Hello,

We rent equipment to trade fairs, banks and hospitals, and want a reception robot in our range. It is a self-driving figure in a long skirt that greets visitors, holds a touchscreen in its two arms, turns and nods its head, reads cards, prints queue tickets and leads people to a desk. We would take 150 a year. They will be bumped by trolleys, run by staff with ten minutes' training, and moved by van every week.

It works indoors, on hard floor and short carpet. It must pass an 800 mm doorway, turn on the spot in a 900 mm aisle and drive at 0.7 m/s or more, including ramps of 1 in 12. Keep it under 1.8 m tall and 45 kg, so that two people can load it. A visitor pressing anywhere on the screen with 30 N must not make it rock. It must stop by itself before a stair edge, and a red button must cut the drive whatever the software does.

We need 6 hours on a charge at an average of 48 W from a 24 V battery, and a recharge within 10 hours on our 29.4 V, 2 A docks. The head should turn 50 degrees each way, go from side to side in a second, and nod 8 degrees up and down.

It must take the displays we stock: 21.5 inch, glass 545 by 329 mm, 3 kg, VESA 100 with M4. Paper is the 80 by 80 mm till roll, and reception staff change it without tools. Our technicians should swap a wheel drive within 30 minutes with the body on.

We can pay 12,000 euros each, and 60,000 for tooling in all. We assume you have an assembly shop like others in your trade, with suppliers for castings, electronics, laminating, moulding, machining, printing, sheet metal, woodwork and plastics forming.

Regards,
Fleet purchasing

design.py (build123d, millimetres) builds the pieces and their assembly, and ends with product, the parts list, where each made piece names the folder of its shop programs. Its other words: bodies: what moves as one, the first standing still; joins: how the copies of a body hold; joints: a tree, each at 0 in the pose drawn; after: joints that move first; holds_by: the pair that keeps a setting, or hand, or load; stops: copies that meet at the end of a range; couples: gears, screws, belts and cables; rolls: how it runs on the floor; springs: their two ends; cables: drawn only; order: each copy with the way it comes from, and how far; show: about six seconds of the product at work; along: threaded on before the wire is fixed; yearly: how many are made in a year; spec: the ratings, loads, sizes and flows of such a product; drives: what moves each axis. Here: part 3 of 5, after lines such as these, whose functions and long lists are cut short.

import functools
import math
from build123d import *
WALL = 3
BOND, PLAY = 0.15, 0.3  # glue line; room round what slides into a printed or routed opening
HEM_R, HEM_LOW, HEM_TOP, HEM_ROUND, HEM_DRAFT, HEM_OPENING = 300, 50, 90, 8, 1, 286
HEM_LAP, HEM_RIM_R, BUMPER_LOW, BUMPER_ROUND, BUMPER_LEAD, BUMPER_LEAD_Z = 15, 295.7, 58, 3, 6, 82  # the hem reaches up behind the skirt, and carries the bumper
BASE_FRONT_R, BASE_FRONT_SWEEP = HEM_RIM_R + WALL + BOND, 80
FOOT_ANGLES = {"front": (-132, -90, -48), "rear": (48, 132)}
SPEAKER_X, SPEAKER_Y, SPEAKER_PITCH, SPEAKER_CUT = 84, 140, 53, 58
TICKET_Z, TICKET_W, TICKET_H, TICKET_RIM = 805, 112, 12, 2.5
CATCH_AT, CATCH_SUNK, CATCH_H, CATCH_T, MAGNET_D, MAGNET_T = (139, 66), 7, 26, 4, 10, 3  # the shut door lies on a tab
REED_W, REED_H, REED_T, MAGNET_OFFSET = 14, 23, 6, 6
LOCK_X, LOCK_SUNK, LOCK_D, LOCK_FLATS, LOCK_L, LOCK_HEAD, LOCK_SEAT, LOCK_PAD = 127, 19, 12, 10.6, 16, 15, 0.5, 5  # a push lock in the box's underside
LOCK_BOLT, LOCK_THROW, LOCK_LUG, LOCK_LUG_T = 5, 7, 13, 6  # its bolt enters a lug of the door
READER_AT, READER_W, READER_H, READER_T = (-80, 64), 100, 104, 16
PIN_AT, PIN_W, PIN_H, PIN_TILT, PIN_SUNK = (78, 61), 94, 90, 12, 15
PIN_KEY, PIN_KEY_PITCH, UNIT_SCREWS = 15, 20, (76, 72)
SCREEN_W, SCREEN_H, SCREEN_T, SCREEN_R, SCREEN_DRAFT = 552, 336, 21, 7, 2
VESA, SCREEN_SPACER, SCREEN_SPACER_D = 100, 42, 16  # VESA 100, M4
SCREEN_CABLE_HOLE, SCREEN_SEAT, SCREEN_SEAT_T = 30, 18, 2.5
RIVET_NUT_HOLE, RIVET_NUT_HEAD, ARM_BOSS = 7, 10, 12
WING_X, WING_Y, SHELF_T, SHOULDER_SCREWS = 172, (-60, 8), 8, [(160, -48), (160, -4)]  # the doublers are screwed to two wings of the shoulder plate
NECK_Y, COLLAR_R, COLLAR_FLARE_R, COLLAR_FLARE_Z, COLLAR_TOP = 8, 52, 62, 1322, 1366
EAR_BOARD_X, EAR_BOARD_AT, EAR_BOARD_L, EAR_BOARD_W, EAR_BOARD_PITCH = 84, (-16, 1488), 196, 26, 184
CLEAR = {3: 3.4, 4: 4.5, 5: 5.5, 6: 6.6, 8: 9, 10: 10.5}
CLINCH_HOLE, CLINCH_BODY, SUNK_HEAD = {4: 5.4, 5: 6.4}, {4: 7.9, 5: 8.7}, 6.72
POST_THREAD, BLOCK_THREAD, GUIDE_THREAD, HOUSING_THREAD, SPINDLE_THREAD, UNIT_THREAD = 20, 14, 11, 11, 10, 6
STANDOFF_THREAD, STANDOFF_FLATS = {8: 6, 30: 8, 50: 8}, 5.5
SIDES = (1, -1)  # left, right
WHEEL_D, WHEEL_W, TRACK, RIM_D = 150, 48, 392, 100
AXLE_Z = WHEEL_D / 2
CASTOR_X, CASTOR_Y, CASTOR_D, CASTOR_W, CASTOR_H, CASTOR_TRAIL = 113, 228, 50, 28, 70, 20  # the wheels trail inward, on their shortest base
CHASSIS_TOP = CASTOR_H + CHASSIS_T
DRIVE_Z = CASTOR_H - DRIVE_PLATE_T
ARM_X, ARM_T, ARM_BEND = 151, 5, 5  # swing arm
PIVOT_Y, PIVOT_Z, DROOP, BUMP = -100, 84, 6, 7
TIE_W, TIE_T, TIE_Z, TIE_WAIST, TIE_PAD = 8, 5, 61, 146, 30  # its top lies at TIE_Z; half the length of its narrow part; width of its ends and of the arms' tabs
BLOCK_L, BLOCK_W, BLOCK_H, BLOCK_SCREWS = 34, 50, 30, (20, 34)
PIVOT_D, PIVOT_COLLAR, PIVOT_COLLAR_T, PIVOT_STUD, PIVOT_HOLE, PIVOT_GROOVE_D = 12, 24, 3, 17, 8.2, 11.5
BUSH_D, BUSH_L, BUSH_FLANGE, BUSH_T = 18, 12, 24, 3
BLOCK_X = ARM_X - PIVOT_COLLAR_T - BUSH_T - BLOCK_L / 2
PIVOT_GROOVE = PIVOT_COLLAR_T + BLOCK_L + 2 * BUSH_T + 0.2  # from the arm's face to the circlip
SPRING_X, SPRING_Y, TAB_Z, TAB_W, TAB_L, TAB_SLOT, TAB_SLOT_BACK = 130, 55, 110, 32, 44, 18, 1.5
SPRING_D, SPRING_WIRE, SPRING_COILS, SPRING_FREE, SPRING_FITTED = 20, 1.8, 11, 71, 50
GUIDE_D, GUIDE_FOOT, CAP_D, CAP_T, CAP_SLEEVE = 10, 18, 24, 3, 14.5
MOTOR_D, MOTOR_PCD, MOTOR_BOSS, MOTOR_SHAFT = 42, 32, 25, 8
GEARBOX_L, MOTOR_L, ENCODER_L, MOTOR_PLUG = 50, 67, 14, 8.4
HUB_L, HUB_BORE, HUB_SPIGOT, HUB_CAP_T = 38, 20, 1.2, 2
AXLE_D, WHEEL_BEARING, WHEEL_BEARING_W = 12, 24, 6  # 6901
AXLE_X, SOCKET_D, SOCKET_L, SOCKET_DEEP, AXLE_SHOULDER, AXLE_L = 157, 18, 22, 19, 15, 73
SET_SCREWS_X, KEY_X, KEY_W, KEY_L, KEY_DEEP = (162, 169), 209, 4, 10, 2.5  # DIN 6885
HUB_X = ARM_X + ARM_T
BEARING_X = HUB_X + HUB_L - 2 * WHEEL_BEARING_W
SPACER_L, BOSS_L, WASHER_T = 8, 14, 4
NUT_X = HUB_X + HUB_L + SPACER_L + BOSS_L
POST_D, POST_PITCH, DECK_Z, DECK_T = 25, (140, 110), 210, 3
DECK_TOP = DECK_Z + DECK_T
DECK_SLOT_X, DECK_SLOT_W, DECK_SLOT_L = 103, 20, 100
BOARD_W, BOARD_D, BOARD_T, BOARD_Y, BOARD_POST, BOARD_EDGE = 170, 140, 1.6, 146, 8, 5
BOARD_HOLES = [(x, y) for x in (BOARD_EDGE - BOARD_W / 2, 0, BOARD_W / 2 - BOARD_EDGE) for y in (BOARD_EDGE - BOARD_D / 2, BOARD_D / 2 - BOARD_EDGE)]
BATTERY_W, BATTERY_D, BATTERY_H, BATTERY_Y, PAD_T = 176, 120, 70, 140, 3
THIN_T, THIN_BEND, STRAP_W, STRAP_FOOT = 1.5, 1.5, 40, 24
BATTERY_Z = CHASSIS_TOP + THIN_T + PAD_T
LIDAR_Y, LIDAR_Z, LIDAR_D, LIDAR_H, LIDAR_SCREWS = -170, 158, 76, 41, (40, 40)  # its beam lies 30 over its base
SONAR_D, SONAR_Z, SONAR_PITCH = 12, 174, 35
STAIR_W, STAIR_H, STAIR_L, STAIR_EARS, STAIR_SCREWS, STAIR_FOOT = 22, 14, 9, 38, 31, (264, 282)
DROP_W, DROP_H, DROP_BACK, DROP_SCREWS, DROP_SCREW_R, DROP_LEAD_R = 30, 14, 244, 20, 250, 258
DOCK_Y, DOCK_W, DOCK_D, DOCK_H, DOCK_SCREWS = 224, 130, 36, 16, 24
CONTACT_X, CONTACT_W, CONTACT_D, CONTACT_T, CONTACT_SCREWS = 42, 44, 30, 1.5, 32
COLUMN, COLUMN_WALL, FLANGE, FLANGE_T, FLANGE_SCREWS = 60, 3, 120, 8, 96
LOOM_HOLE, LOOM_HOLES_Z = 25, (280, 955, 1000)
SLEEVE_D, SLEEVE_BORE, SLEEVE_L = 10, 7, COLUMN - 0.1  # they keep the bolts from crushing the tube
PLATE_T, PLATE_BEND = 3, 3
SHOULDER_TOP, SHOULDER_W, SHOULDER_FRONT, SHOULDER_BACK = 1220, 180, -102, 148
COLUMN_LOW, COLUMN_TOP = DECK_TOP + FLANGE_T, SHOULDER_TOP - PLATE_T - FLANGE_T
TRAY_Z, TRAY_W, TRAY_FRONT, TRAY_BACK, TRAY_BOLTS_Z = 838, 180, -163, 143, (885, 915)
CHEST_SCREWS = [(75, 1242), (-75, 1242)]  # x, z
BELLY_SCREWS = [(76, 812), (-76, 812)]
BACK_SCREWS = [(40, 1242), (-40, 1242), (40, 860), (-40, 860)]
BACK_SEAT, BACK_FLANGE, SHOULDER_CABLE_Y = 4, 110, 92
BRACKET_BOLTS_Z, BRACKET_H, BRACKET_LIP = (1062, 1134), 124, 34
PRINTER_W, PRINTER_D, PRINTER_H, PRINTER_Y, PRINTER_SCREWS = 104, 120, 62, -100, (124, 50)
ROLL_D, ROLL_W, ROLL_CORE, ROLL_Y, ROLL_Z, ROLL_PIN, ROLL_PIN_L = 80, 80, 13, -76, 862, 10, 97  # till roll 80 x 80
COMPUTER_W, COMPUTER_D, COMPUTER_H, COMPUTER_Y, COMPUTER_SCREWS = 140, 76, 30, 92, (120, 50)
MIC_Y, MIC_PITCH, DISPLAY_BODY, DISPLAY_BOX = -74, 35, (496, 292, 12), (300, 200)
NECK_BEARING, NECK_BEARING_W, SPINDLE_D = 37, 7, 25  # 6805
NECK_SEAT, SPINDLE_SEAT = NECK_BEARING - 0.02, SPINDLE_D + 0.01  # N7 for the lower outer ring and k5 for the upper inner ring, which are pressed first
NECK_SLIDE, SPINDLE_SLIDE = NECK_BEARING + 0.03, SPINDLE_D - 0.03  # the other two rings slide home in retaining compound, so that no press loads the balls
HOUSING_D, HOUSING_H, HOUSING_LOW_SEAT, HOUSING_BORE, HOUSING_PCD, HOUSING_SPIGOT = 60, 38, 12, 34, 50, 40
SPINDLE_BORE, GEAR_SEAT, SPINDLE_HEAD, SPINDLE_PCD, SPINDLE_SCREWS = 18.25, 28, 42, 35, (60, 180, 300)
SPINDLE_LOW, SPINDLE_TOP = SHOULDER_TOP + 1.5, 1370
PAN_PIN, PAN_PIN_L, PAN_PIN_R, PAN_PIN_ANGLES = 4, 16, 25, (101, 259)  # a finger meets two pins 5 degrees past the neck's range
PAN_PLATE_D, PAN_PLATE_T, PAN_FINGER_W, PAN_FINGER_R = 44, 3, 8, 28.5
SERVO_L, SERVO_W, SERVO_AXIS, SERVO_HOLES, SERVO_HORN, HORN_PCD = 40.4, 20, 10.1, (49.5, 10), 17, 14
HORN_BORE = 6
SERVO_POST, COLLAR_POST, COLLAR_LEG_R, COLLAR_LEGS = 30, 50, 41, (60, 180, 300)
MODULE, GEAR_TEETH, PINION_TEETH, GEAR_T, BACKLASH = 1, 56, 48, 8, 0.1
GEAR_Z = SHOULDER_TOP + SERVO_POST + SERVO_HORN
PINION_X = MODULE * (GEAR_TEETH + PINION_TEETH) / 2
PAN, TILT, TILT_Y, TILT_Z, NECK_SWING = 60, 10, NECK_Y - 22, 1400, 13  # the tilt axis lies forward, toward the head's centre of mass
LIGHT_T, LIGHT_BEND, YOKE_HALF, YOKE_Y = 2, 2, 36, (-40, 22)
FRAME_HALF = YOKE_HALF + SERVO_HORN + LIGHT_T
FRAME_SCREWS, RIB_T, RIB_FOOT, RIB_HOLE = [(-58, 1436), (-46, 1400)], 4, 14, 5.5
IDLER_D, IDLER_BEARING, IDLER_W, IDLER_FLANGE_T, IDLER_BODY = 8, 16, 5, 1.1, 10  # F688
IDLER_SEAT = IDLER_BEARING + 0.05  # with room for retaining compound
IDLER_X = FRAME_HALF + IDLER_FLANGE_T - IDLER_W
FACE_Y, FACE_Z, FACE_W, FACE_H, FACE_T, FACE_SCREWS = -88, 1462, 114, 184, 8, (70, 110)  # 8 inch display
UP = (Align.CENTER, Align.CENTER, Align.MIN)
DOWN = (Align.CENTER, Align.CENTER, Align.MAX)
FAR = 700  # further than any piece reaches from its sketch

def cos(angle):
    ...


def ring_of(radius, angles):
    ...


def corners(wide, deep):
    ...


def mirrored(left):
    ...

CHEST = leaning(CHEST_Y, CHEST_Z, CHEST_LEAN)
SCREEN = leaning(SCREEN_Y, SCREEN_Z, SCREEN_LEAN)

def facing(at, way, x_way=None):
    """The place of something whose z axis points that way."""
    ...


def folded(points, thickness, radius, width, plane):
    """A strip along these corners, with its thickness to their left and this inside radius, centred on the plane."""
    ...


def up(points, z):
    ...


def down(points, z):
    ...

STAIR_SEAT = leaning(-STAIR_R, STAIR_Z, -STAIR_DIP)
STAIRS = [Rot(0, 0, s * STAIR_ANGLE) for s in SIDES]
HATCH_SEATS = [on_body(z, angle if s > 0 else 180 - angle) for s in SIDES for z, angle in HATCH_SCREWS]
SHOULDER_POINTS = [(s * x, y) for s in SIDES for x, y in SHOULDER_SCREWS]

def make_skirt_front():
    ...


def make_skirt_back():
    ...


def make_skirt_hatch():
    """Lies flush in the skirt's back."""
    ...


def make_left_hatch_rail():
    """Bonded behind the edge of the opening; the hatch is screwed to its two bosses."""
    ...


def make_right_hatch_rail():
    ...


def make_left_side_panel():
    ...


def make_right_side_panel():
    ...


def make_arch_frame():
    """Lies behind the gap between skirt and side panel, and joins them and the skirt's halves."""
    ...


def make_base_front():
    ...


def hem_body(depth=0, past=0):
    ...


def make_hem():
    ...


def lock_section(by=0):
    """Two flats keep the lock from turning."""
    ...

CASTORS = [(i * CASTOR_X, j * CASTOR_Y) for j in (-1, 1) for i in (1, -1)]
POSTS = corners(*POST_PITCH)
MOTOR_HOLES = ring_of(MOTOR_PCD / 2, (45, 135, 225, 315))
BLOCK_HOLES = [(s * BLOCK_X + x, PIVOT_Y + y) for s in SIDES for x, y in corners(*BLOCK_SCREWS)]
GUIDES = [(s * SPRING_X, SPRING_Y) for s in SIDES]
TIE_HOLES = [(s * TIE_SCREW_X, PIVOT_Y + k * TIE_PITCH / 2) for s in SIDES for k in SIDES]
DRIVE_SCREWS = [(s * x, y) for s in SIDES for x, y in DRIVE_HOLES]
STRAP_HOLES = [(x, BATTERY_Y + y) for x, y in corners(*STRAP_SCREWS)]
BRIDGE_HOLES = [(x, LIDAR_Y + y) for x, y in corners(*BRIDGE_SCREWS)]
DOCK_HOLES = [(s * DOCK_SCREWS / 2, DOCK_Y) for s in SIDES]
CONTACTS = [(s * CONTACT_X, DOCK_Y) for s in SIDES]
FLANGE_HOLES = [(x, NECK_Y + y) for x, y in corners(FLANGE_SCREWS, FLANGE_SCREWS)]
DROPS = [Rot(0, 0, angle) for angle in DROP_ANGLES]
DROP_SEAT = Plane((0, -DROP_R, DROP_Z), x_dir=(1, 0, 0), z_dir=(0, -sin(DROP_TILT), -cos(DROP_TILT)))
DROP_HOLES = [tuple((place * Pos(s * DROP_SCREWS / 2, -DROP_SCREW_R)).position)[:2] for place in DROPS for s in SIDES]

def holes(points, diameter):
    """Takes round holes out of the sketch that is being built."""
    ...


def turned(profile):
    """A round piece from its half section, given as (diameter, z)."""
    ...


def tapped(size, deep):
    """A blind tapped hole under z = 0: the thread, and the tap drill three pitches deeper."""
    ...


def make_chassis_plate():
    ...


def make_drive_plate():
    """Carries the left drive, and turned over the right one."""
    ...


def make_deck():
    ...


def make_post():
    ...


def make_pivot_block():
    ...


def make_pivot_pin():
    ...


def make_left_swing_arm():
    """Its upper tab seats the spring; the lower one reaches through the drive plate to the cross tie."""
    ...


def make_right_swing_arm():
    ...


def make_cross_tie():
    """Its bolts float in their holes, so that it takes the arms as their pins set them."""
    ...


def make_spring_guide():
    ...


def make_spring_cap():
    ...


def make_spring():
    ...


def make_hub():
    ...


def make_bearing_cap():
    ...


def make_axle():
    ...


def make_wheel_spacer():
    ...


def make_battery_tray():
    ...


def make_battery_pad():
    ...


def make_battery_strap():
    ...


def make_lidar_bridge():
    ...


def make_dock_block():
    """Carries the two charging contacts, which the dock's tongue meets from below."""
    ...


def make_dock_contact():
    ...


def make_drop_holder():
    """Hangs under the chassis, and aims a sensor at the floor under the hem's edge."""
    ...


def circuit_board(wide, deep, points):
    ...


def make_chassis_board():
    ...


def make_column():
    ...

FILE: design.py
def make_column_sleeve():
    with BuildPart() as sleeve:
        Cylinder(SLEEVE_D / 2, SLEEVE_L, align=UP)
        Hole(SLEEVE_BORE / 2)
    return sleeve.part


def make_column_flange():
    with BuildPart() as flange:
        with BuildSketch():
            RectangleRounded(FLANGE, FLANGE, 10)
            RectangleRounded(COLUMN - 2 * COLUMN_WALL - 2, COLUMN - 2 * COLUMN_WALL - 2, 4, mode=Mode.SUBTRACT)
            holes(corners(FLANGE_SCREWS, FLANGE_SCREWS), 5)  # M5
        extrude(amount=FLANGE_T)
    return flange.part


def flange_holes(points, y, diameter):
    """Takes holes along y out of the part that is being built."""
    with Locations(*[facing((x, y, z), (0, 1, 0)) for x, z in points]):
        return Hole(diameter / 2, 2 * PLATE_T)

def make_printer_tray():
    column, low, top, bend = NECK_Y - COLUMN / 2, TRAY_Z - PLATE_T, TRAY_BOLTS_Z[1] + 15, PLATE_T + PLATE_BEND
    with BuildPart() as tray:
        add(folded([(TRAY_FRONT + PLATE_T, BELLY_SCREWS[0][1] - 12), (TRAY_FRONT + PLATE_T, low), (column, low), (column, top)], PLATE_T, PLATE_BEND, TRAY_W, Plane.YZ))
        with Locations((0, TRAY_FRONT, TRAY_Z)):  # the printer's mouth
            Box(PRINTER_W + 16, 2 * bend + 6, 100, mode=Mode.SUBTRACT)
        with BuildSketch(Plane.XY.offset(low)):  # its lid and its roll
            with Locations((0, PRINTER_Y - 5)):
                RectangleRounded(PRINTER_W + 4, PRINTER_D + 14, 2)
        extrude(amount=PLATE_T, mode=Mode.SUBTRACT)
        with BuildSketch(Plane.XZ.offset(-column)):
            with Locations((TRAY_W / 2, top), (-TRAY_W / 2, top)):
                Rectangle(TRAY_W - COLUMN - 20, 2 * (top - TRAY_Z - 30))
        extrude(amount=PLATE_T, mode=Mode.SUBTRACT)
        flange_holes(BELLY_SCREWS, TRAY_FRONT, 5)
        flange_holes([(0, z) for z in TRAY_BOLTS_Z], column, CLEAR[6])
        with Locations((0, PRINTER_Y, TRAY_Z)), GridLocations(*PRINTER_SCREWS, 2, 2):
            Hole(CLEAR[4] / 2, PLATE_T)
    return tray.part


def narrowed(wide, start, end):
    """The solids that cut the rear corners off a plate, so that it clears the torso's back."""
    for s in SIDES:
        with BuildSketch(Plane.XY.offset(TRAY_Z - 50), mode=Mode.PRIVATE) as corner:
            Polygon((s * wide / 2, start), (s * BACK_FLANGE / 2, end), (s * BACK_FLANGE / 2, end + 50), (s * wide / 2, end + 50), align=None)
        yield Solid.extrude(corner.sketch.face(), (0, 0, FAR))


def make_computer_tray():
    column, low = NECK_Y + COLUMN / 2, TRAY_Z - PLATE_T
    with BuildPart() as tray:
        add(folded([(column, TRAY_BOLTS_Z[1] + 15), (column, low), (TRAY_BACK, low), (TRAY_BACK, BACK_SCREWS[2][1] + 12)], PLATE_T, PLATE_BEND, COMPUTER_W + 6, Plane.YZ))
        add(list(narrowed(COMPUTER_W + 6, TRAY_BACK - 20, TRAY_BACK - 10)), mode=Mode.SUBTRACT)
        flange_holes(BACK_SCREWS[2:], TRAY_BACK, CLINCH_HOLE[4])
        flange_holes([(0, z) for z in TRAY_BOLTS_Z], column, CLEAR[6])
        with Locations((0, COMPUTER_Y, TRAY_Z)), GridLocations(*COMPUTER_SCREWS, 2, 2):
            Hole(CLEAR[4] / 2, PLATE_T)
    return tray.part


NECK = Pos(0, NECK_Y, 0)
PAN_SERVO = Pos(PINION_X, NECK_Y, SHOULDER_TOP + SERVO_POST) * Rot(0, 0, 90)
TILT_SERVO = facing((YOKE_HALF, TILT_Y, TILT_Z), (1, 0, 0), (0, 0, -1))
SERVO_EARS = [(SERVO_AXIS - SERVO_L / 2 + x, y) for x, y in corners(*SERVO_HOLES)]
HORN_HOLES = ring_of(HORN_PCD / 2, (45, 135, 225, 315))
SERVO_POSTS = [tuple((PAN_SERVO * Pos(ear)).position)[:2] for ear in SERVO_EARS]
COLLAR_POSTS = [(x, NECK_Y + y) for x, y in ring_of(COLLAR_LEG_R, COLLAR_LEGS)]
HOUSING_HOLES = ring_of(HOUSING_PCD / 2, (45, 135, 225, 315))
SPINDLE_HOLES = ring_of(SPINDLE_PCD / 2, SPINDLE_SCREWS)
PAN_PINS = ring_of(PAN_PIN_R, PAN_PIN_ANGLES)


def make_shoulder_plate():
    low, top = SHOULDER_TOP - PLATE_T, CHEST_SCREWS[0][1] + 12
    with BuildPart() as plate:
        add(folded([(SHOULDER_FRONT, top), (SHOULDER_FRONT, low), (SHOULDER_BACK, low), (SHOULDER_BACK, top)], PLATE_T, PLATE_BEND, SHOULDER_W, Plane.YZ))
        add(list(narrowed(SHOULDER_W, SHOULDER_BACK - 60, SHOULDER_BACK - 15)), mode=Mode.SUBTRACT)
        with BuildSketch(Plane.XY.offset(low)):
            with Locations((0, sum(WING_Y) / 2)):
                RectangleRounded(2 * WING_X, WING_Y[1] - WING_Y[0], 8)
            holes(SHOULDER_POINTS, CLINCH_HOLE[5])
        extrude(amount=PLATE_T)
        flange_holes(CHEST_SCREWS, SHOULDER_FRONT, 5)
        flange_holes(BACK_SCREWS[:2], SHOULDER_BACK, CLINCH_HOLE[4])
        with BuildSketch(Plane.XY.offset(low)):
            for points, diameter in (([(0, NECK_Y)], HOUSING_SPIGOT + 0.3), ([(0, SHOULDER_CABLE_Y)], LOOM_HOLE), (FLANGE_HOLES, CLEAR[5]),
                                     ([(x, NECK_Y + y) for x, y in HOUSING_HOLES], CLEAR[4])):
                with Locations(*points):
                    Circle(diameter / 2)
        extrude(amount=PLATE_T, mode=Mode.SUBTRACT)
        with Locations(*[facing((x, y, low), (0, 0, -1)) for x, y in SERVO_POSTS + COLLAR_POSTS]):
            CounterSinkHole(CLEAR[3] / 2, SUNK_HEAD / 2, PLATE_T, 90)  # ISO 10642 M3, flush over the column's flange
    return plate.part


@functools.cache
def make_left_screen_bracket():
    """Drawn in the screen's frame."""
    face, side = -SCREEN_T - SCREEN_SPACER, COLUMN / 2
    with BuildPart() as bracket:
        add(folded([(side + BRACKET_LIP, face), (side, face), (side, face - 220)], PLATE_T, PLATE_BEND, BRACKET_H, Plane.XZ))
        split(bisect_by=Plane(SCREEN.location.inverse() * Plane.XZ.offset(-NECK_Y - COLUMN / 2).location))
        with Locations((VESA / 2, 0, face)), GridLocations(0, VESA, 1, 2):
            Hole(2.5, PLATE_T)
        with Locations(*[SCREEN.location.inverse() * facing((side, NECK_Y, z), (1, 0, 0)) for z in BRACKET_BOLTS_Z]):
            Hole(CLEAR[6] / 2, PLATE_T)
    return bracket.part


def make_right_screen_bracket():
    return mirrored(make_left_screen_bracket())


def make_screen_spacer():
    with BuildPart() as spacer:
        Cylinder(SCREEN_SPACER_D / 2, SCREEN_SPACER, align=UP)
        chamfer(spacer.edges().filter_by(GeomType.CIRCLE), 0.5)
        Hole(CLEAR[4] / 2)
    return spacer.part


# ---------------------------------------------------------------- neck
def make_neck_housing():
    upper, spigot = HOUSING_H - NECK_BEARING_W, HOUSING_SPIGOT
    with BuildPart() as housing:
        add(turned([(NECK_BEARING + 0.8, -2), (spigot - 0.6, -2), (spigot, -1.7), (spigot, 0), (HOUSING_D, 0), (HOUSING_D, HOUSING_H - 1), (HOUSING_D - 2, HOUSING_H),
                    (NECK_BEARING + 0.8, HOUSING_H), (NECK_SLIDE, HOUSING_H - 0.4), (NECK_SLIDE, upper), (HOUSING_BORE, upper),
                    (HOUSING_BORE, HOUSING_LOW_SEAT), (NECK_SEAT, HOUSING_LOW_SEAT), (NECK_SEAT, -1.6)]))
        with Locations(Rot(180, 0, 0)), Locations(*HOUSING_HOLES):
            add(tapped(4, HOUSING_THREAD), mode=Mode.SUBTRACT)
        with Locations(*up(PAN_PINS, HOUSING_H)):
            add(turned([(0, 0), (PAN_PIN, 0), (PAN_PIN, -PAN_PIN_L / 2 - 2), (0, -PAN_PIN_L / 2 - 3.2)]), mode=Mode.SUBTRACT)  # H7
    return housing.part


# heights on the spindle, from its lower end
SPINDLE_L = SPINDLE_TOP - SPINDLE_LOW
SPINDLE_GROOVE = SHOULDER_TOP + HOUSING_LOW_SEAT - NECK_BEARING_W - 0.1 - SPINDLE_LOW
SPINDLE_SHOULDER = SHOULDER_TOP + HOUSING_H - SPINDLE_LOW
SPINDLE_GEAR = GEAR_Z + GEAR_T - SPINDLE_LOW
SPINDLE_STEP = SPINDLE_SHOULDER - NECK_BEARING_W - 0.5


def make_spindle():
    seat = GEAR_SEAT - 0.05
    with BuildPart() as spindle:
        add(turned([(SPINDLE_BORE + 1.2, 0), (SPINDLE_SLIDE - 1, 0), (SPINDLE_SLIDE, 0.5), (SPINDLE_SLIDE, SPINDLE_STEP - 0.5), (SPINDLE_SEAT, SPINDLE_STEP),
                    (SPINDLE_SEAT, SPINDLE_SHOULDER), (seat, SPINDLE_SHOULDER), (seat, SPINDLE_GEAR), (SPINDLE_HEAD, SPINDLE_GEAR),
                    (SPINDLE_HEAD, SPINDLE_L - 0.5), (SPINDLE_HEAD - 1, SPINDLE_L), (SPINDLE_BORE + 1.2, SPINDLE_L), (SPINDLE_BORE, SPINDLE_L - 0.6), (SPINDLE_BORE, 0.6)]))
        with BuildSketch(Plane.XY.offset(SPINDLE_GROOVE)):  # DIN 471, 25 x 1.2
            Circle(SPINDLE_D)
            Circle(23.9 / 2, mode=Mode.SUBTRACT)
        extrude(amount=-1.3, mode=Mode.SUBTRACT)
        with Locations(Pos(0, 0, SPINDLE_L), Pos(0, 0, SPINDLE_GEAR) * Rot(180, 0, 0)), Locations(*SPINDLE_HOLES):
            add(tapped(3, SPINDLE_THREAD), mode=Mode.SUBTRACT)
    return spindle.part


def make_pan_stop_plate():
    with BuildPart() as plate:
        with BuildSketch():
            Circle(PAN_PLATE_D / 2)
            RectangleRounded(PAN_FINGER_R, PAN_FINGER_W, 1, align=(Align.MAX, Align.CENTER))
            holes([(0, 0)], GEAR_SEAT + PLAY)
            holes(SPINDLE_HOLES, CLEAR[3])
        extrude(amount=PAN_PLATE_T)
    return plate.part


def spur_gear(teeth, bore, screws):
    pitch = MODULE * teeth / 2
    base, root, tip = pitch * cos(20), pitch - 1.25 * MODULE, pitch + MODULE

    def flank(radius, side):
        involute = lambda r: math.tan(math.acos(min(base / r, 1))) - math.acos(min(base / r, 1))
        return ring_of(radius, [side * math.degrees((math.pi * MODULE / 2 - BACKLASH) / (2 * pitch) + involute(pitch) - involute(radius))])[0]

    with BuildSketch() as tooth:
        with BuildLine():
            for side in SIDES:
                ThreePointArc(flank(root, side), flank(pitch, side), flank(tip, side))
            Line(flank(tip, 1), flank(tip, -1))
            Polyline(flank(root, 1), (root - 1, 0), flank(root, -1))
        make_face()
    with BuildPart() as gear:
        with BuildSketch():
            Circle(root)
            with PolarLocations(0, teeth):
                add(tooth.sketch)
            holes([(0, 0)], bore)
            holes(screws, CLEAR[3])
        extrude(amount=GEAR_T)
    return gear.part


def make_pan_gear():
    return spur_gear(GEAR_TEETH, GEAR_SEAT, SPINDLE_HOLES)


def make_pan_pinion():
    return spur_gear(PINION_TEETH, HORN_BORE, HORN_HOLES)


def make_yoke():
    """Drawn from the top of the spindle."""
    axis = TILT_Z - SPINDLE_TOP
    servo = Plane(Pos(0, -NECK_Y, -SPINDLE_TOP) * TILT_SERVO)
    with BuildPart() as yoke:
        add(folded([(-YOKE_HALF, axis + 14), (-YOKE_HALF, 0), (YOKE_HALF, 0), (YOKE_HALF, axis + 42)], LIGHT_T, LIGHT_BEND, YOKE_Y[1] - YOKE_Y[0], Plane.XZ.offset(-sum(YOKE_Y) / 2)))
        with BuildSketch():
            Circle(SPINDLE_BORE / 2 + 1)
            with Locations(*SPINDLE_HOLES):
                Circle(CLEAR[3] / 2)
        extrude(amount=LIGHT_T, mode=Mode.SUBTRACT)
        with BuildSketch(servo):
            with Locations((SERVO_AXIS - SERVO_L / 2, 0)):
                Rectangle(SERVO_L + 0.6, SERVO_W + 0.6)
            with Locations(*SERVO_EARS):
                Circle(CLEAR[3] / 2)
        extrude(amount=-LIGHT_T, mode=Mode.SUBTRACT)
        with Locations(facing((-YOKE_HALF, TILT_Y - NECK_Y, axis), (-1, 0, 0))):
            Hole(CLINCH_HOLE[4] / 2, LIGHT_T)
    return yoke.part


def make_head_frame():
    web, low, top, back = FACE_Y + FACE_T, TILT_Z - 16, FRAME_SCREWS[0][1] + 12, TILT_Y + 16
    with BuildPart() as frame:
        add(folded([(-FRAME_HALF, back), (-FRAME_HALF, web), (FRAME_HALF, web), (FRAME_HALF, back)], LIGHT_T, LIGHT_BEND, top - low, Plane.XY.offset((low + top) / 2)))
        with BuildSketch(Plane.XZ.offset(-web)):
            with Locations((0, FACE_Z)):
                RectangleRounded(FACE_SCREWS[0] + 18, FACE_SCREWS[1] + 18, 6)
        extrude(amount=-LIGHT_T)
        with BuildSketch(Plane.XZ.offset(-web)):
            with Locations((0, FACE_Z)):
                RectangleRounded(36, 20, 4)  # the display's plug
                with GridLocations(*FACE_SCREWS, 2, 2):
                    Circle(CLEAR[3] / 2)
        extrude(amount=-LIGHT_T, mode=Mode.SUBTRACT)
        with BuildSketch(Plane.YZ):
            with Locations(*FRAME_SCREWS):
                Circle(CLINCH_HOLE[4] / 2)
        extrude(amount=FAR, both=True, mode=Mode.SUBTRACT)
        with Locations(TILT_SERVO * Pos(0, 0, SERVO_HORN)):
            Hole(HORN_BORE / 2, LIGHT_T)
            with Locations(*HORN_HOLES):
                Hole(CLEAR[3] / 2, LIGHT_T)
        with Locations(facing((-FRAME_HALF, TILT_Y, TILT_Z), (-1, 0, 0))):
            Hole(IDLER_SEAT / 2, LIGHT_T)
    return frame.part


def make_idler_pin():
    body, end = IDLER_X - YOKE_HALF, IDLER_X - YOKE_HALF + IDLER_W
    with BuildPart() as pin:
        add(turned([(CLEAR[4], 0), (IDLER_BODY, 0), (IDLER_BODY, body), (IDLER_D, body), (IDLER_D, end - 0.3), (IDLER_D - 0.6, end), (CLEAR[4], end)]))
    return pin.part


# ---------------------------------------------------------------- bought parts
HEADS = {"ISO4762": {3: (5.5, 3), 4: (7, 4), 5: (8.5, 5), 6: (10, 6), 8: (13, 8)}, "ISO7380": {3: (5.7, 1.65), 4: (7.6, 2.2), 5: (9.5, 2.75)}, "TAPPING": {2.9: (5.5, 2.4), 4.2: (8, 3.5)}}
NUTS = {3: (5.5, 2.4, 4), 6: (10, 5.2, 7), 8: (13, 6.8, 9.2)}  # across flats, height of the hexagon, height in all
FLANGE_NUTS = {3: (5.5, 4, 8, 0.7), 10: (15, 10, 21.8, 1.5)}  # across flats, height, flange, its edge
THICK_WASHER, PLAIN_WASHER = (5.3, 15, 2), (5.3, 10, 1)  # M5, DIN 7349 and ISO 7089: bore, outside, thickness


@functools.cache
def make_screw(kind, d, length):
    with BuildPart() as screw:
        Cylinder(d / 2, length, align=DOWN)
        if kind == "ISO10642":
            Cone(d / 2, SUNK_HEAD / 2, (SUNK_HEAD - d) / 2, align=DOWN)
        elif kind in HEADS:
            wide, high = HEADS[kind][d]
            Cylinder(wide / 2, high, align=UP)
            fillet(screw.edges().sort_by(Axis.Z)[-1], 0.1 * high if kind == "ISO4762" else 0.8 * high)
        with BuildSketch(screw.faces().sort_by(Axis.Z)[-1]):
            RegularPolygon(0.3 * d, 6)
        extrude(amount=-0.35 * d, mode=Mode.SUBTRACT)
    return screw.part


def hexagon(flats, high, turn=0):
    with BuildPart() as prism:
        with BuildSketch():
            RegularPolygon(flats / 2, 6, major_radius=False, rotation=turn)
        extrude(amount=high)
    return prism.part


def make_lock_nut(d):
    flats, high, whole = NUTS[d]
    with BuildPart() as nut:
        add(hexagon(flats, high))
        Cylinder(0.47 * flats, whole, align=UP)
        Hole(d / 2)
    return nut.part


def make_flange_nut(d):
    """The teeth under its flange aren't drawn"""
    flats, high, flange, edge = FLANGE_NUTS[d]
    with BuildPart() as nut:
        add(hexagon(flats, high))
        add(turned([(0, 0), (flange, 0), (flange, edge), (flats - 0.2, edge + 0.22 * (flange - flats)), (0, edge + 0.22 * (flange - flats))]))
        Hole(d / 2)
    return nut.part


def make_ring(bore, outside, high):
    with BuildPart() as ring:
        Cylinder(outside / 2, high, align=UP)
        Hole(bore / 2)
    return ring.part


def make_pin(d, length):
    """A dowel, a spindle or a disc magnet."""
    with BuildPart() as pin:
        Cylinder(d / 2, length, align=UP)
        chamfer(pin.edges().filter_by(GeomType.CIRCLE), 0.1 * min(d, length))
    return pin.part


def make_standoff(d, length, stud=0):
    with BuildPart() as standoff:
        add(hexagon(STANDOFF_FLATS, length, 30))
        with Locations((0, 0, length)):
            Cylinder(d / 2, STANDOFF_THREAD[length], align=DOWN, mode=Mode.SUBTRACT)
        if stud:
            Cylinder(d / 2, stud, align=DOWN)
        else:
            Cylinder(d / 2, STANDOFF_THREAD[length], align=UP, mode=Mode.SUBTRACT)
    return standoff.part


def make_clinch_nut(d=4):
    return turned([(d, -0.9), (CLINCH_HOLE[d], -0.9), (CLINCH_HOLE[d], 0), (CLINCH_BODY[d], 0), (CLINCH_BODY[d], 2), (d, 2)])


def make_rivet_nut():
    """Drawn as sold; setting folds its shank behind the wall"""
    return turned([(5.6, 1), (5.6, -6.5), (5, -6.5), (5, -12), (6.1, -12), (RIVET_NUT_HOLE, -11.6), (RIVET_NUT_HOLE, 0), (RIVET_NUT_HEAD, 0), (RIVET_NUT_HEAD, 1)])


def make_insert(d):
    return turned([(d, 0), (d, -8), (d + 1, -8), (d + 1, 0)])


def make_inner_ring(bore, outside, wide):
    return make_ring(bore, bore + 0.32 * (outside - bore), wide)


def make_outer_ring(bore, outside, wide, flange=0):
    with BuildPart() as ring:
        add(make_ring(bore + 0.32 * (outside - bore) + 0.6, outside, wide))
        if flange:
            with Locations((0, 0, wide - flange)):
                add(make_ring(outside - 1, outside + 2, flange))
    return ring.part


def make_bush(bore, outside, long, flange, flange_t):
    return turned([(bore, flange_t - long), (outside, flange_t - long), (outside, 0), (flange, 0), (flange, flange_t), (bore, flange_t)])


def make_circlip(groove, wide, thick, lug, lug_wide, gap):
    inner = groove / 2
    with BuildPart() as clip:
        with BuildSketch():
            with Locations((0, 0.2 * wide)):
                Circle(inner + 0.8 * wide)
            with Locations((0, -0.6 * inner)):
                Rectangle(gap + 2 * lug_wide, inner + lug, align=(Align.CENTER, Align.MAX))
            Circle(inner + lug, mode=Mode.INTERSECT)
            Circle(inner, mode=Mode.SUBTRACT)
            Rectangle(gap, inner + 2 * lug, align=(Align.CENTER, Align.MAX), mode=Mode.SUBTRACT)
            across, eye = (gap + lug_wide) / 2, lug_wide / 2
            holes([(s * across, -math.sqrt((inner + lug - eye) ** 2 - across ** 2)) for s in SIDES], eye)  # for the pliers
        extrude(amount=thick)
    return clip.part


def make_key():
    with BuildPart() as key:
        with BuildSketch():
            SlotOverall(KEY_L, KEY_W)
        extrude(amount=KEY_W)
    return key.part


def make_grommet():
    r = LOOM_HOLE
    return turned([(r - 5, 2), (r - 5, -COLUMN_WALL - 2), (r - 1, -COLUMN_WALL - 2), (r + 2, -COLUMN_WALL), (r, -COLUMN_WALL), (r, 0), (r + 5, 0), (r + 5, 2)])


def make_edge_strip():
    """A rubber U round a slot of the deck."""
    with BuildPart() as strip:
        for z, high, grow in ((-1.5, 1.5, 2), (0, DECK_T, 0), (DECK_T, 1.5, 5)):
            with BuildSketch(Plane.XY.offset(z)):
                SlotOverall(DECK_SLOT_L + grow, DECK_SLOT_W + grow, rotation=90)
                SlotOverall(DECK_SLOT_L - 3, DECK_SLOT_W - 3, rotation=90, mode=Mode.SUBTRACT)
            extrude(amount=high)
    return strip.part


def make_gearbox():
    with BuildPart() as box:
        Cylinder(MOTOR_D / 2, GEARBOX_L, align=DOWN)
        chamfer(box.edges().filter_by(GeomType.CIRCLE), 0.4)
        Cylinder(MOTOR_BOSS / 2, 2.5, align=UP)
        with Locations(*MOTOR_HOLES):
            Cylinder(2, 8, align=DOWN, mode=Mode.SUBTRACT)
        Cylinder(MOTOR_SHAFT / 2 + 0.1, 16, mode=Mode.SUBTRACT)
    return box.part


def make_motor():
    with BuildPart() as motor:
        with Locations((0, 0, -GEARBOX_L)):
            Cylinder(MOTOR_D / 2 - 0.1, MOTOR_L, align=DOWN)
            fillet(motor.edges().sort_by(Axis.Z)[0], 1.2)
            Cylinder(0.45 * MOTOR_D, MOTOR_L + ENCODER_L, align=DOWN)
            with Locations((0, -MOTOR_PLUG, -MOTOR_L - ENCODER_L)):
                Box(15, 5, 4.5, align=DOWN)  # six-way plug
    return motor.part


def make_motor_shaft():
    with BuildPart() as shaft:
        with Locations((0, 0, -8)):
            Cylinder(MOTOR_SHAFT / 2, 30, align=UP)
        chamfer(shaft.edges().sort_by(Axis.Z)[-1], 0.4)
        with Locations((MOTOR_SHAFT - 1, 0, 6)):
            Box(MOTOR_SHAFT, MOTOR_SHAFT, 16, align=UP, mode=Mode.SUBTRACT)  # the flat
    return shaft.part


def make_wheel_centre():
    end = NUT_X - TRACK / 2
    start, half = end - BOSS_L, WHEEL_W / 2 - 2
    with BuildPart() as centre:
        add(turned([(AXLE_D + 0.02, start), (28, start), (28, end - 8), (RIM_D - 8, end - 8), (RIM_D - 8, -half), (RIM_D, -half), (RIM_D, half), (RIM_D - 8, half),
                    (RIM_D - 10, end - 3), (32, end - 3), (28, end), (AXLE_D + 0.02, end)]))
        with PolarLocations(0.31 * RIM_D, 6):
            Hole(8)
        with Locations((AXLE_D / 2 + 1.8, 0)):
            Box(AXLE_D / 2, KEY_W + 0.04, WHEEL_W, align=(Align.MAX, Align.CENTER, Align.CENTER), mode=Mode.SUBTRACT)
    return centre.part


def make_tyre():
    with BuildPart() as tyre:
        Cylinder(WHEEL_D / 2, WHEEL_W)
        fillet(tyre.edges().filter_by(GeomType.CIRCLE), 9)
        Hole(RIM_D / 2)
    return tyre.part


def make_castor_head():
    return turned([(0, 15), (0, -8.4), (17, -8.4), (17, -6.4), (12, -6.4), (12, -4), (36, -4), (36, -1.5), (33, 0), (10, 0), (10, 14), (8, 15)])


CASTOR_AXLE = facing((CASTOR_TRAIL, 0, CASTOR_D / 2 - CASTOR_H), (0, 1, 0))


def make_castor_fork():
    """The axle is a bolt, with its head on one leg and its nut on the other."""
    axle_z, inside = CASTOR_D / 2 - CASTOR_H, CASTOR_W / 2 + 2
    with BuildPart() as fork:
        with BuildSketch(Plane.XY.offset(-4.2)):
            Circle(inside + 2)
            Rectangle(25, 2 * inside + 4)
            holes([(0, 0)], 12.2)
        extrude(amount=-2)
        with BuildSketch(Plane.XZ.offset(inside), Plane.XZ.offset(-inside - 2)):
            Polygon((-12.5, -4.2), (-12.5, -16), (CASTOR_TRAIL - 5, axle_z - 5.5), (CASTOR_TRAIL + 7.5, axle_z + 1), (12.5, -4.2), align=None)
            with Locations((CASTOR_TRAIL, axle_z)):
                Circle(7.8)
        extrude(amount=2)
        with Locations(CASTOR_AXLE):
            Cylinder(3, 2 * inside + 18)
            with Locations(Pos(0, 0, inside + 2), Pos(0, 0, -inside - 2) * Rot(180, 0, 0)):
                add(hexagon(*NUTS[6][:2]))
    return fork.part


def make_castor_wheel():
    with BuildPart() as wheel:
        with Locations(CASTOR_AXLE):
            Cylinder(CASTOR_D / 2, CASTOR_W)
            fillet(wheel.edges().filter_by(GeomType.CIRCLE), 5)
            Cylinder(0.37 * CASTOR_D, CASTOR_W, mode=Mode.SUBTRACT)
            Cylinder(0.37 * CASTOR_D, CASTOR_W / 2)
            Cylinder(6.9, CASTOR_W + 3.6)
            Cylinder(3.1, CASTOR_W + 4, mode=Mode.SUBTRACT)
    return wheel.part


def make_unit(wide, deep, high, screws=None, size=3, radius=4, from_top=False):
    """A cased unit that stands on z = 0, with four tapped holes."""
    with BuildPart() as unit:
        with BuildSketch():
            RectangleRounded(wide, deep, radius)
        extrude(amount=high)
        if screws:
            with Locations((0, 0, high if from_top else 0)), GridLocations(*screws, 2, 2):
                Hole(size / 2, UNIT_THREAD)
    return unit.part


def make_lidar():
    with BuildPart() as lidar:
        Cylinder(LIDAR_D / 2, 20, align=UP)
        Cylinder(LIDAR_D / 2 - 2, LIDAR_H, align=UP)
        fillet(lidar.edges().sort_by(Axis.Z)[-1], 4)
        with GridLocations(*LIDAR_SCREWS, 2, 2):
            Hole(1.5, UNIT_THREAD)
    return lidar.part


def make_sonar():
    """Two sprung barbs snap behind a wall of 3; the beacon's receivers have the same case."""
    r = SONAR_D / 2
    with BuildPart() as sonar:
        add(turned([(0, -14), (SONAR_D, -14), (SONAR_D, 0), (SONAR_D + 2, 0), (SONAR_D + 2, 0.8), (0, 0.8)]))
        with BuildSketch(Plane.XZ):
            Polygon((r - 1, -WALL - PLAY), (r - 1, -12), (r - 0.3, -12), (r + 0.7, -WALL - 1), (r + 0.7, -WALL - PLAY), align=None)
            mirror(about=Plane.YZ)
        extrude(amount=1.5, both=True)
    return sonar.part


def make_drop_sensor():
    with BuildPart() as sensor:
        add(circuit_board(DROP_W - 2, DROP_H - 2, [(s * DROP_SCREWS / 2, 0) for s in SIDES]))
        Box(5, 2.5, BOARD_T + 1.5, align=UP)
    return sensor.part


def make_stair_sensor():
    """It looks along z from its ears, through two lenses."""
    with BuildPart() as sensor:
        with BuildSketch():
            RectangleRounded(STAIR_EARS, STAIR_H, 3)
            holes([(s * STAIR_SCREWS / 2, 0) for s in SIDES], 3.2)
        extrude(amount=-2)
        with BuildSketch():
            RectangleRounded(STAIR_W, STAIR_H, 3)
        extrude(amount=STAIR_L)
        with Locations((0, 0, STAIR_L)), GridLocations(STAIR_W / 2 - 1, 0, 2, 1):
            Hole(4, 1)
    return sensor.part


def make_lock():
    """Drawn from under its head."""
    with BuildPart() as lock:
        extrude(lock_section(), amount=-LOCK_L)
        Cylinder(LOCK_HEAD / 2, 2, align=UP)
        chamfer(lock.edges().sort_by(Axis.Z)[-1], 0.6)
        Hole(LOCK_BOLT / 2 + 0.05)
        with Locations((0, 0, 2)):
            Hole(4.55, LOCK_L - 2)
    return lock.part


def make_lock_plunger():
    """Pushed in, with its bolt out; the key lets it spring back."""
    tip = -LOCK_L - LOCK_THROW
    with BuildPart() as plunger:
        add(turned([(0, tip), (LOCK_BOLT - 2, tip), (LOCK_BOLT, tip + 1), (LOCK_BOLT, 4 - LOCK_L), (9, 4 - LOCK_L), (9, 2), (0, 2)]))
        with Locations((0, 0, 2)):
            Box(1.2, 6, 10, align=DOWN, mode=Mode.SUBTRACT)  # keyway
    return plunger.part


def make_bumper():
    """A rubber switching strip, as it lies round the hem."""
    with BuildPart() as bumper:
        with Locations((0, 0, BUMPER_LOW)):
            Cylinder(HEM_R, HEM_TOP - BUMPER_LOW, align=UP)
        fillet(bumper.edges().sort_by(Axis.Z)[0], BUMPER_ROUND)
        add(hem_body(), mode=Mode.SUBTRACT)
    return bumper.part


def make_computer():
    with BuildPart() as computer:
        add(make_unit(COMPUTER_W, COMPUTER_D, COMPUTER_H, COMPUTER_SCREWS, 4))
        with Locations((0, 0, COMPUTER_H)), GridLocations(0, 7, 1, 5):
            Box(COMPUTER_W - 50, 3.5, 6, align=DOWN, mode=Mode.SUBTRACT)  # cooling ribs
    return computer.part


def make_printer():
    """A kiosk printer: it hangs by two ears, and its roll lies on a spindle between two cheeks."""
    roll = Pos(0, ROLL_Y - PRINTER_Y, ROLL_Z - TRAY_Z + PLATE_T + PRINTER_H)
    with BuildPart() as printer:
        add(make_unit(PRINTER_W, PRINTER_D, PRINTER_H))
        with Locations((0, 0, PRINTER_H)):
            Box(PRINTER_SCREWS[0] + 12, PRINTER_SCREWS[1] + 14, UNIT_THREAD, align=DOWN)
            with GridLocations(*PRINTER_SCREWS, 2, 2):
                Hole(2, UNIT_THREAD)
        with Locations(roll * Pos(0, 0, ROLL_PIN)):
            Box(PRINTER_W, 36, ROLL_D / 2, align=DOWN)
        with Locations(roll):
            Cylinder(ROLL_D / 2 + 3, ROLL_W + 4, rotation=(0, 90, 0), mode=Mode.SUBTRACT)
        with Locations(roll * Pos(0, 0, -ROLL_PIN / 2)):
            Box(ROLL_PIN_L + 1, ROLL_PIN + 0.4, 2 * ROLL_PIN, align=UP, mode=Mode.SUBTRACT)
        with Locations((0, -PRINTER_D / 2, TICKET_Z - TRAY_Z + PLATE_T + PRINTER_H)):
            Box(PRINTER_W - 10, 5, 12)
            Box(84, 20, 2, mode=Mode.SUBTRACT)  # the ticket leaves here
    return printer.part


def make_display():
    """Drawn from its glass."""
    with BuildPart() as display:
        with BuildSketch():
            RectangleRounded(SCREEN_W - 2 * WALL - 1, SCREEN_H - 2 * WALL - 1, SCREEN_R - WALL)
        extrude(amount=-2.5)
        Box(*DISPLAY_BODY, align=DOWN)
        Box(*DISPLAY_BOX, SCREEN_T - WALL - 1, align=DOWN)
        with Locations((0, 0, SCREEN_SEAT_T - SCREEN_T)), GridLocations(VESA, VESA, 2, 2):
            Cylinder(6, WALL, align=UP)
            Hole(2, 10)
    return display.part


def make_reader():
    with BuildPart() as reader:
        add(make_unit(READER_W, READER_H, READER_T, UNIT_SCREWS, radius=3))
        with Locations((0, 0, READER_T)):
            Box(READER_W - 14, READER_H - 14, 0.8, align=DOWN, mode=Mode.SUBTRACT)
    return reader.part


def make_pin_pad():
    with BuildPart() as pad:
        Box(PIN_W, PIN_H, 3, align=UP)
        Box(62, 58, 18, align=DOWN)
        with BuildSketch(Plane.XY.offset(3)):
            with GridLocations(PIN_KEY_PITCH + 1, PIN_KEY_PITCH, 4, 4):
                RectangleRounded(PIN_KEY + 1, PIN_KEY, 2)
        extrude(amount=1.5)
        with GridLocations(*UNIT_SCREWS, 2, 2):
            Cylinder(1.5, 9, align=DOWN)  # M3 studs
    return pad.part


def make_speaker():
    with BuildPart() as speaker:
        add(turned([(0, -14), (0, -35), (43, -35), (45, -32), (45, -21), (51, -21), (60, -2), (66, -2), (66, 0), (56, 0), (19, -16)]))
        with BuildSketch():
            RectangleRounded(SPEAKER_PITCH + 7.2, SPEAKER_PITCH + 7.2, 3.6)
            holes([(0, 0)], 58)
            holes(corners(SPEAKER_PITCH, SPEAKER_PITCH), 3.6)
        extrude(amount=-2)
    return speaker.part


def make_stop_body():
    with BuildPart() as stop:
        add(turned([(0, -13), (22, -13), (22, 0), (29.5, 0), (29.5, 11), (18.3, 11), (18.3, 5), (0, 5)]))
    return stop.part


def make_stop_head():
    with BuildPart() as mushroom:
        add(turned([(0, 10.2), (18, 10.2), (18, 20), (40, 20), (40, 39), (0, 39)]))
        fillet(mushroom.edges().filter_by(GeomType.CIRCLE).sort_by(Axis.Z)[-1], 9.5)
    return mushroom.part


def make_stop_nut():
    with BuildPart() as nut:
        with Locations((0, 0, -8)):
            add(make_ring(22, 29, 6))
            with PolarLocations(29 / 2, 12):
                Cylinder(1.45, 6, align=UP, mode=Mode.SUBTRACT)
    return nut.part


def make_key_barrel():
    """Its key is drawn out"""
    with BuildPart() as barrel:
        add(turned([(0, 5), (18, 5), (18, 15), (16, 16), (0, 16)]))
        with Locations((0, 0, 16)):
            Box(2, 9, 9, align=DOWN, mode=Mode.SUBTRACT)
    return barrel.part


def make_stop_contacts(blocks=2):
    with BuildPart() as contacts:
        with Locations((0, 0, -13)):
            Box(29.5, 29.5, 6, align=DOWN)
            with Locations((0, 0, -6)), GridLocations(10, 0, blocks, 1):
                Box(9.7, 38, 28, align=DOWN)
    return contacts.part

def make_switch_body():
    r = 11.35
    with BuildPart() as switch:
        add(turned([(0, -17), (2 * r, -17), (2 * r, 0), (26, 0), (26, 1.2), (24.4, 2.2), (0, 2.2)]))
        with BuildSketch(Plane.XZ):  # two sprung wings
            Polygon((r - 1, -0.8), (r - 1, -16), (r - 0.2, -16), (r + 0.9, -2.9), (r + 0.15, -0.8), align=None)
            mirror(about=Plane.YZ)
        extrude(amount=2.5, both=True)
        Sphere(9.8, mode=Mode.SUBTRACT)
        with Locations((0, 0, -17)), GridLocations(0, 7, 1, 2):
            Box(6.3, 0.8, 8, align=DOWN)
    return switch.part


def make_switch_rocker():
    with BuildPart() as rocker:
        with Locations(Rot(10, 0, 0)):
            Sphere(9.6)
            with Locations((0, 0, -4.8)):
                Box(20, 20, 10, align=DOWN, mode=Mode.SUBTRACT)
            for side, align in ((1, Align.MIN), (-1, Align.MAX)):
                with Locations(Pos(0, 0, 2) * Rot(side * 10, 0, 0)):
                    Box(30, 30, 20, align=(Align.CENTER, align, Align.MIN), mode=Mode.SUBTRACT)
    return rocker.part


def make_socket():
    with BuildPart() as socket:
        add(turned([(0, -14), (12, -14), (12, 0), (13.8, 0), (13.8, 2), (6.3, 2), (6.3, -8), (2.45, -8), (2.45, 0), (0, 0)]))
        with Locations((0, 0, -14)), GridLocations(6, 0, 2, 1):
            Box(0.5, 2.5, 6, align=DOWN)
    return socket.part


def make_neck_nut():
    """M12 x 1, of the charge socket and of the door's lock."""
    with BuildPart() as nut:
        add(hexagon(14, 4.3))
        Hole(6)
    return nut.part


def make_servo():
    with BuildPart() as case:
        with Locations((SERVO_AXIS - SERVO_L / 2, 0, -26.7)):
            Box(SERVO_L, SERVO_W, 36.7, align=UP)
        fillet(case.edges().filter_by(Axis.Z), 1)
        with BuildSketch():
            with Locations((SERVO_AXIS - SERVO_L / 2, 0)):
                RectangleRounded(54.5, SERVO_W, 1.6)
            holes(SERVO_EARS, 4.4)
        extrude(amount=2.5)
        with Locations((0, 0, 10)):
            Cylinder(6.5, 1.6, align=UP)
            Cylinder(3.05, 3.2, mode=Mode.SUBTRACT)
    return case.part


def make_servo_output():
    """The splined shaft with its round aluminium horn."""
    with BuildPart() as output:
        add(turned([(0, 8.6), (5.9, 8.6), (5.9, 12), (9, 12), (9, SERVO_HORN - 4), (20, SERVO_HORN - 4), (20, SERVO_HORN), (0, SERVO_HORN)]))
        with Locations(*[(x, y, SERVO_HORN) for x, y in HORN_HOLES]):
            Hole(1.5, 4)
    return output.part


def make_camera():
    with BuildPart() as camera:
        Box(30, 9, 6, align=DOWN)
        with Locations((0, -1.5)):
            Cylinder(2.5, 2, align=UP)
    return camera.part


# ---------------------------------------------------------------- places
def on_axle(side, x):
    return facing((side * x, 0, AXLE_Z), (side, 0, 0), (0, 0, 1))


def on_pivot(side, x, way=1):
    return facing((side * x, PIVOT_Y, PIVOT_Z), (side * way, 0, 0))


def along_x(x, way, y=TILT_Y, z=TILT_Z):
    return facing((x, y, z), (way, 0, 0))


def along_y(points, y, way):
    return [facing((x, y, z), (0, way, 0)) for x, z in points]


CASTOR_PLACES = [Pos(x, y, CASTOR_H) * Rot(0, 0, math.copysign(90, -y)) for x, y in CASTORS]
FEET = {end: [Rot(0, 0, angle - 90) for angle in angles] for end, angles in FOOT_ANGLES.items()}
BOARD_POINTS = [(x, BOARD_Y + y) for x, y in BOARD_HOLES]
BOARD_Z = DECK_TOP + BOARD_POST
HORN = PAN_SERVO * Rot(0, 0, 180 / PINION_TEETH)  # a gap of the pinion faces the gear
EAR_BOARDS = [facing((s * (EAR_BOARD_X - BOARD_T), *EAR_BOARD_AT), (s, 0, 0), (0, s, 0)) for s in SIDES]
FACE = facing((0, FACE_Y + FACE_T, FACE_Z), (0, -1, 0))
COLUMN_BOLTS = along_y([(0, z) for z in TRAY_BOLTS_Z], NECK_Y, -1) + [along_x(0, 1, NECK_Y, z) for z in BRACKET_BOLTS_Z]
BOLT_SEAT = COLUMN / 2 + PLATE_T
VESA_POINTS = corners(VESA, VESA)
TIE_SEATS = down(TIE_HOLES, TIE_Z - TIE_T)
STAIR_SENSORS = [place * STAIR_SEAT.location for place in STAIRS]
DOOR_SWITCH = CHEST.location * Pos(*CATCH_AT, -CATCH_SUNK - CATCH_T - REED_T)
DROP_SENSORS = [place * DROP_SEAT.location for place in DROPS]

if __name__ == "__main__":
    assembly = Compound(children=[
        Pos(0, 0, CASTOR_H) * make_chassis_plate(),  # Chassis plate-1
        *[place * make_castor_head() for place in CASTOR_PLACES],  # Castor head
        *[place * make_castor_fork() for place in CASTOR_PLACES],  # Castor fork
        *[place * make_castor_wheel() for place in CASTOR_PLACES],  # Castor wheel
        *[place * make_flange_nut(10) for place in up(CASTORS, CHASSIS_TOP)],  # Castor nut
        *[place * make_drive_plate() for place in (Pos(0, 0, DRIVE_Z), Pos(0, 0, CASTOR_H) * Rot(0, 180, 0))],  # Drive plate
        *[place * make_screw("ISO7380", 4, 10) for place in down(DRIVE_SCREWS, DRIVE_Z)],  # Drive screw
        *[Pos(s * BLOCK_X, PIVOT_Y, CASTOR_H) * make_pivot_block() for s in SIDES],  # Pivot block
        *[on_pivot(s, BLOCK_X + way * BLOCK_L / 2, way) * make_bush(PIVOT_D, BUSH_D, BUSH_L, BUSH_FLANGE, BUSH_T) for s in SIDES for way in SIDES],  # Pivot bush
        *[place * make_screw("ISO4762", 6, 16) for place in down(BLOCK_HOLES, DRIVE_Z)],  # Block screw
        *[on_pivot(s, ARM_X) * make_pivot_pin() for s in SIDES],  # Pivot pin
        *[on_pivot(s, ARM_X - PIVOT_GROOVE - 1.05) * make_circlip(PIVOT_GROOVE_D, 1.8, 1, 3.3, 3.4, 3.3) for s in SIDES],  # Pivot circlip
        *[on_pivot(s, HUB_X) * make_lock_nut(8) for s in SIDES],  # Pivot nut
        make_left_swing_arm(),  # Left swing arm-1
        make_right_swing_arm(),  # Right swing arm-1
        Pos(0, PIVOT_Y, TIE_Z - TIE_T) * make_cross_tie(),  # Cross tie-1
        *[place * make_ring(*PLAIN_WASHER) for place in TIE_SEATS],  # Tie washer
        *[place * Pos(0, 0, PLAIN_WASHER[2]) * make_screw("ISO4762", 5, 12) for place in TIE_SEATS],  # Tie bolt
        *[place * make_spring_guide() for place in up(GUIDES, CASTOR_H)],  # Spring guide
        *[place * make_screw("ISO4762", 6, 16) for place in down(GUIDES, DRIVE_Z)],  # Guide screw
        *[place * make_spring() for place in up(GUIDES, TAB_Z)],  # Suspension spring
        *[place * make_spring_cap() for place in up(GUIDES, TAB_Z + SPRING_FITTED)],  # Spring cap
        *[place * make_screw("ISO7380", 5, 12) for place in up(GUIDES, TAB_Z + SPRING_FITTED + CAP_T)],  # Cap screw
        *[on_axle(s, ARM_X) * make_gearbox() for s in SIDES],  # Gearbox
        *[on_axle(s, ARM_X) * make_motor() for s in SIDES],  # Wheel motor
        *[on_axle(s, ARM_X) * make_motor_shaft() for s in SIDES],  # Gearbox shaft
        *[on_axle(s, HUB_X) * make_hub() for s in SIDES],  # Hub
        *[on_axle(s, AXLE_X) * make_axle() for s in SIDES],  # Axle
        *[on_axle(s, x) * facing((SOCKET_D / 2, 0, 0), (1, 0, 0)) * make_screw("ISO4026", 5, 6) for s in SIDES for x in SET_SCREWS_X],  # Set screw
        *[on_axle(s, BEARING_X + k * WHEEL_BEARING_W) * make_inner_ring(AXLE_D, WHEEL_BEARING, WHEEL_BEARING_W) for s in SIDES for k in (0, 1)],  # Wheel bearing inner ring
        *[on_axle(s, BEARING_X + k * WHEEL_BEARING_W) * make_outer_ring(AXLE_D, WHEEL_BEARING, WHEEL_BEARING_W) for s in SIDES for k in (0, 1)],  # Wheel bearing outer ring
        *[on_axle(s, HUB_X + HUB_L) * make_bearing_cap() for s in SIDES],  # Bearing cap
        *[on_axle(s, HUB_X + HUB_L + HUB_CAP_T) * Pos(hole) * make_screw("ISO4762", 4, 50) for s in SIDES for hole in MOTOR_HOLES],  # Hub screw
        *[on_axle(s, HUB_X + HUB_L) * make_wheel_spacer() for s in SIDES],  # Wheel spacer
        *[on_axle(s, KEY_X) * facing((AXLE_D / 2 - KEY_DEEP, 0, 0), (1, 0, 0)) * make_key() for s in SIDES],  # Wheel key
        *[on_axle(s, TRACK / 2) * make_wheel_centre() for s in SIDES],  # Wheel centre
        *[on_axle(s, TRACK / 2) * make_tyre() for s in SIDES],  # Tyre
        *[on_axle(s, NUT_X) * make_ring(8.4, 21, WASHER_T) for s in SIDES],  # Wheel washer
        *[on_axle(s, NUT_X + WASHER_T) * make_lock_nut(8) for s in SIDES],  # Wheel nut
        Pos(0, BATTERY_Y, CHASSIS_TOP) * make_battery_tray(),  # Battery tray-1
        *[Pos(0, BATTERY_Y, z) * make_battery_pad() for z in (BATTERY_Z - PAD_T, BATTERY_Z + BATTERY_H)],  # Battery pad
        Pos(0, BATTERY_Y, BATTERY_Z) * make_unit(BATTERY_W, BATTERY_D, BATTERY_H),  # Battery-1
        Pos(0, BATTERY_Y, CHASSIS_TOP + THIN_T) * make_battery_strap(),  # Battery strap-1
        *[place * make_screw("ISO7380", 4, 8) for place in up(STRAP_HOLES, CHASSIS_TOP + 2 * THIN_T)],  # Strap screw
        Pos(0, LIDAR_Y, CHASSIS_TOP) * make_lidar_bridge(),  # Lidar bridge-1
        *[place * make_clinch_nut() for place in up(BRIDGE_HOLES, CHASSIS_TOP + LIGHT_T)],  # Bridge nut
        *[place * make_screw("ISO7380", 4, 10) for place in down(BRIDGE_HOLES, CASTOR_H)],  # Bridge screw
        Pos(0, LIDAR_Y, LIDAR_Z) * make_lidar(),  # Lidar-1
        *[Pos(0, LIDAR_Y) * place * make_screw("ISO7380", 3, 6) for place in down(corners(*LIDAR_SCREWS), LIDAR_Z - LIGHT_T)],  # Lidar screw
        Pos(0, DOCK_Y, CASTOR_H - DOCK_H) * make_dock_block(),  # Dock block-1
        *[place * make_screw("ISO4762", 4, 12) for place in down(DOCK_HOLES, CASTOR_H - DOCK_H / 2)],  # Dock screw
        *[place * make_dock_contact() for place in up(CONTACTS, CASTOR_H - DOCK_H - CONTACT_T)],  # Dock contact
        *[Pos(s * CONTACT_SCREWS / 2, 0) * place * make_screw("TAPPING", 2.9, 9.5) for place in down(CONTACTS, CASTOR_H - DOCK_H - CONTACT_T) for s in SIDES],  # Contact screw
        *[place * make_drop_holder() for place in DROPS],  # Drop holder
        *[place * make_screw("TAPPING", 2.9, 13) for place in up(DROP_HOLES, CHASSIS_TOP)],  # Drop holder screw
        *[place * make_drop_sensor() for place in DROP_SENSORS],  # Drop sensor
        *[place * Pos(s * DROP_SCREWS / 2, 0, BOARD_T) * make_screw("TAPPING", 2.9, 9.5) for place in DROP_SENSORS for s in SIDES],  # Drop sensor screw
        *[place * make_post() for place in up(POSTS, CHASSIS_TOP)],  # Deck post
        *[place * make_screw("ISO4762", 8, 20) for place in down(POSTS, CASTOR_H) + up(POSTS, DECK_TOP)],  # Post screw
        Pos(0, 0, DECK_Z) * make_deck(),  # Deck-1
        *[Pos(s * DECK_SLOT_X, BOARD_Y, DECK_Z) * make_edge_strip() for s in SIDES],  # Edge strip
        *[place * make_standoff(3, BOARD_POST, 6) for place in up(BOARD_POINTS, DECK_TOP)],  # Board standoff
        Pos(0, BOARD_Y, BOARD_Z) * make_chassis_board(),  # Chassis board-1
        *[place * make_screw("ISO7380", 3, 6) for place in up(BOARD_POINTS, BOARD_Z + BOARD_T)],  # Board screw
        Pos(0, NECK_Y, COLUMN_LOW) * make_column(),  # Column-1
        *[Pos(0, NECK_Y, z) * make_column_flange() for z in (DECK_TOP, COLUMN_TOP)],  # Column flange
        *[place * make_screw("ISO4762", 5, 10) for place in down(FLANGE_HOLES, DECK_Z) + up(FLANGE_HOLES, SHOULDER_TOP)],  # Flange screw
        *[place * make_grommet() for place in along_y([(0, z) for z in LOOM_HOLES_Z], NECK_Y + COLUMN / 2, 1) + up([(0, SHOULDER_CABLE_Y)], SHOULDER_TOP)],  # Grommet
        make_skirt_front(),  # Skirt front-1
        make_skirt_back(),  # Skirt back-1
        make_left_hatch_rail(),  # Left hatch rail-1
        make_right_hatch_rail(),  # Right hatch rail-1
        *[seat.offset(-WALL - 0.1).location * make_insert(4) for seat in HATCH_SEATS],  # Hatch insert
        make_skirt_hatch(),  # Skirt hatch-1
        *[seat.location * make_screw("ISO7380", 4, 10) for seat in HATCH_SEATS],  # Hatch screw
        make_left_side_panel(),  # Left side panel-1
        make_right_side_panel(),  # Right side panel-1
        *[Rot(0, 0, angle) * make_arch_frame() for angle in (0, 180)],  # Arch frame
        Rot(0, 0, -BASE_FRONT_SWEEP / 2) * make_base_front(),  # Base front-1
        make_hem(),  # Hem-1
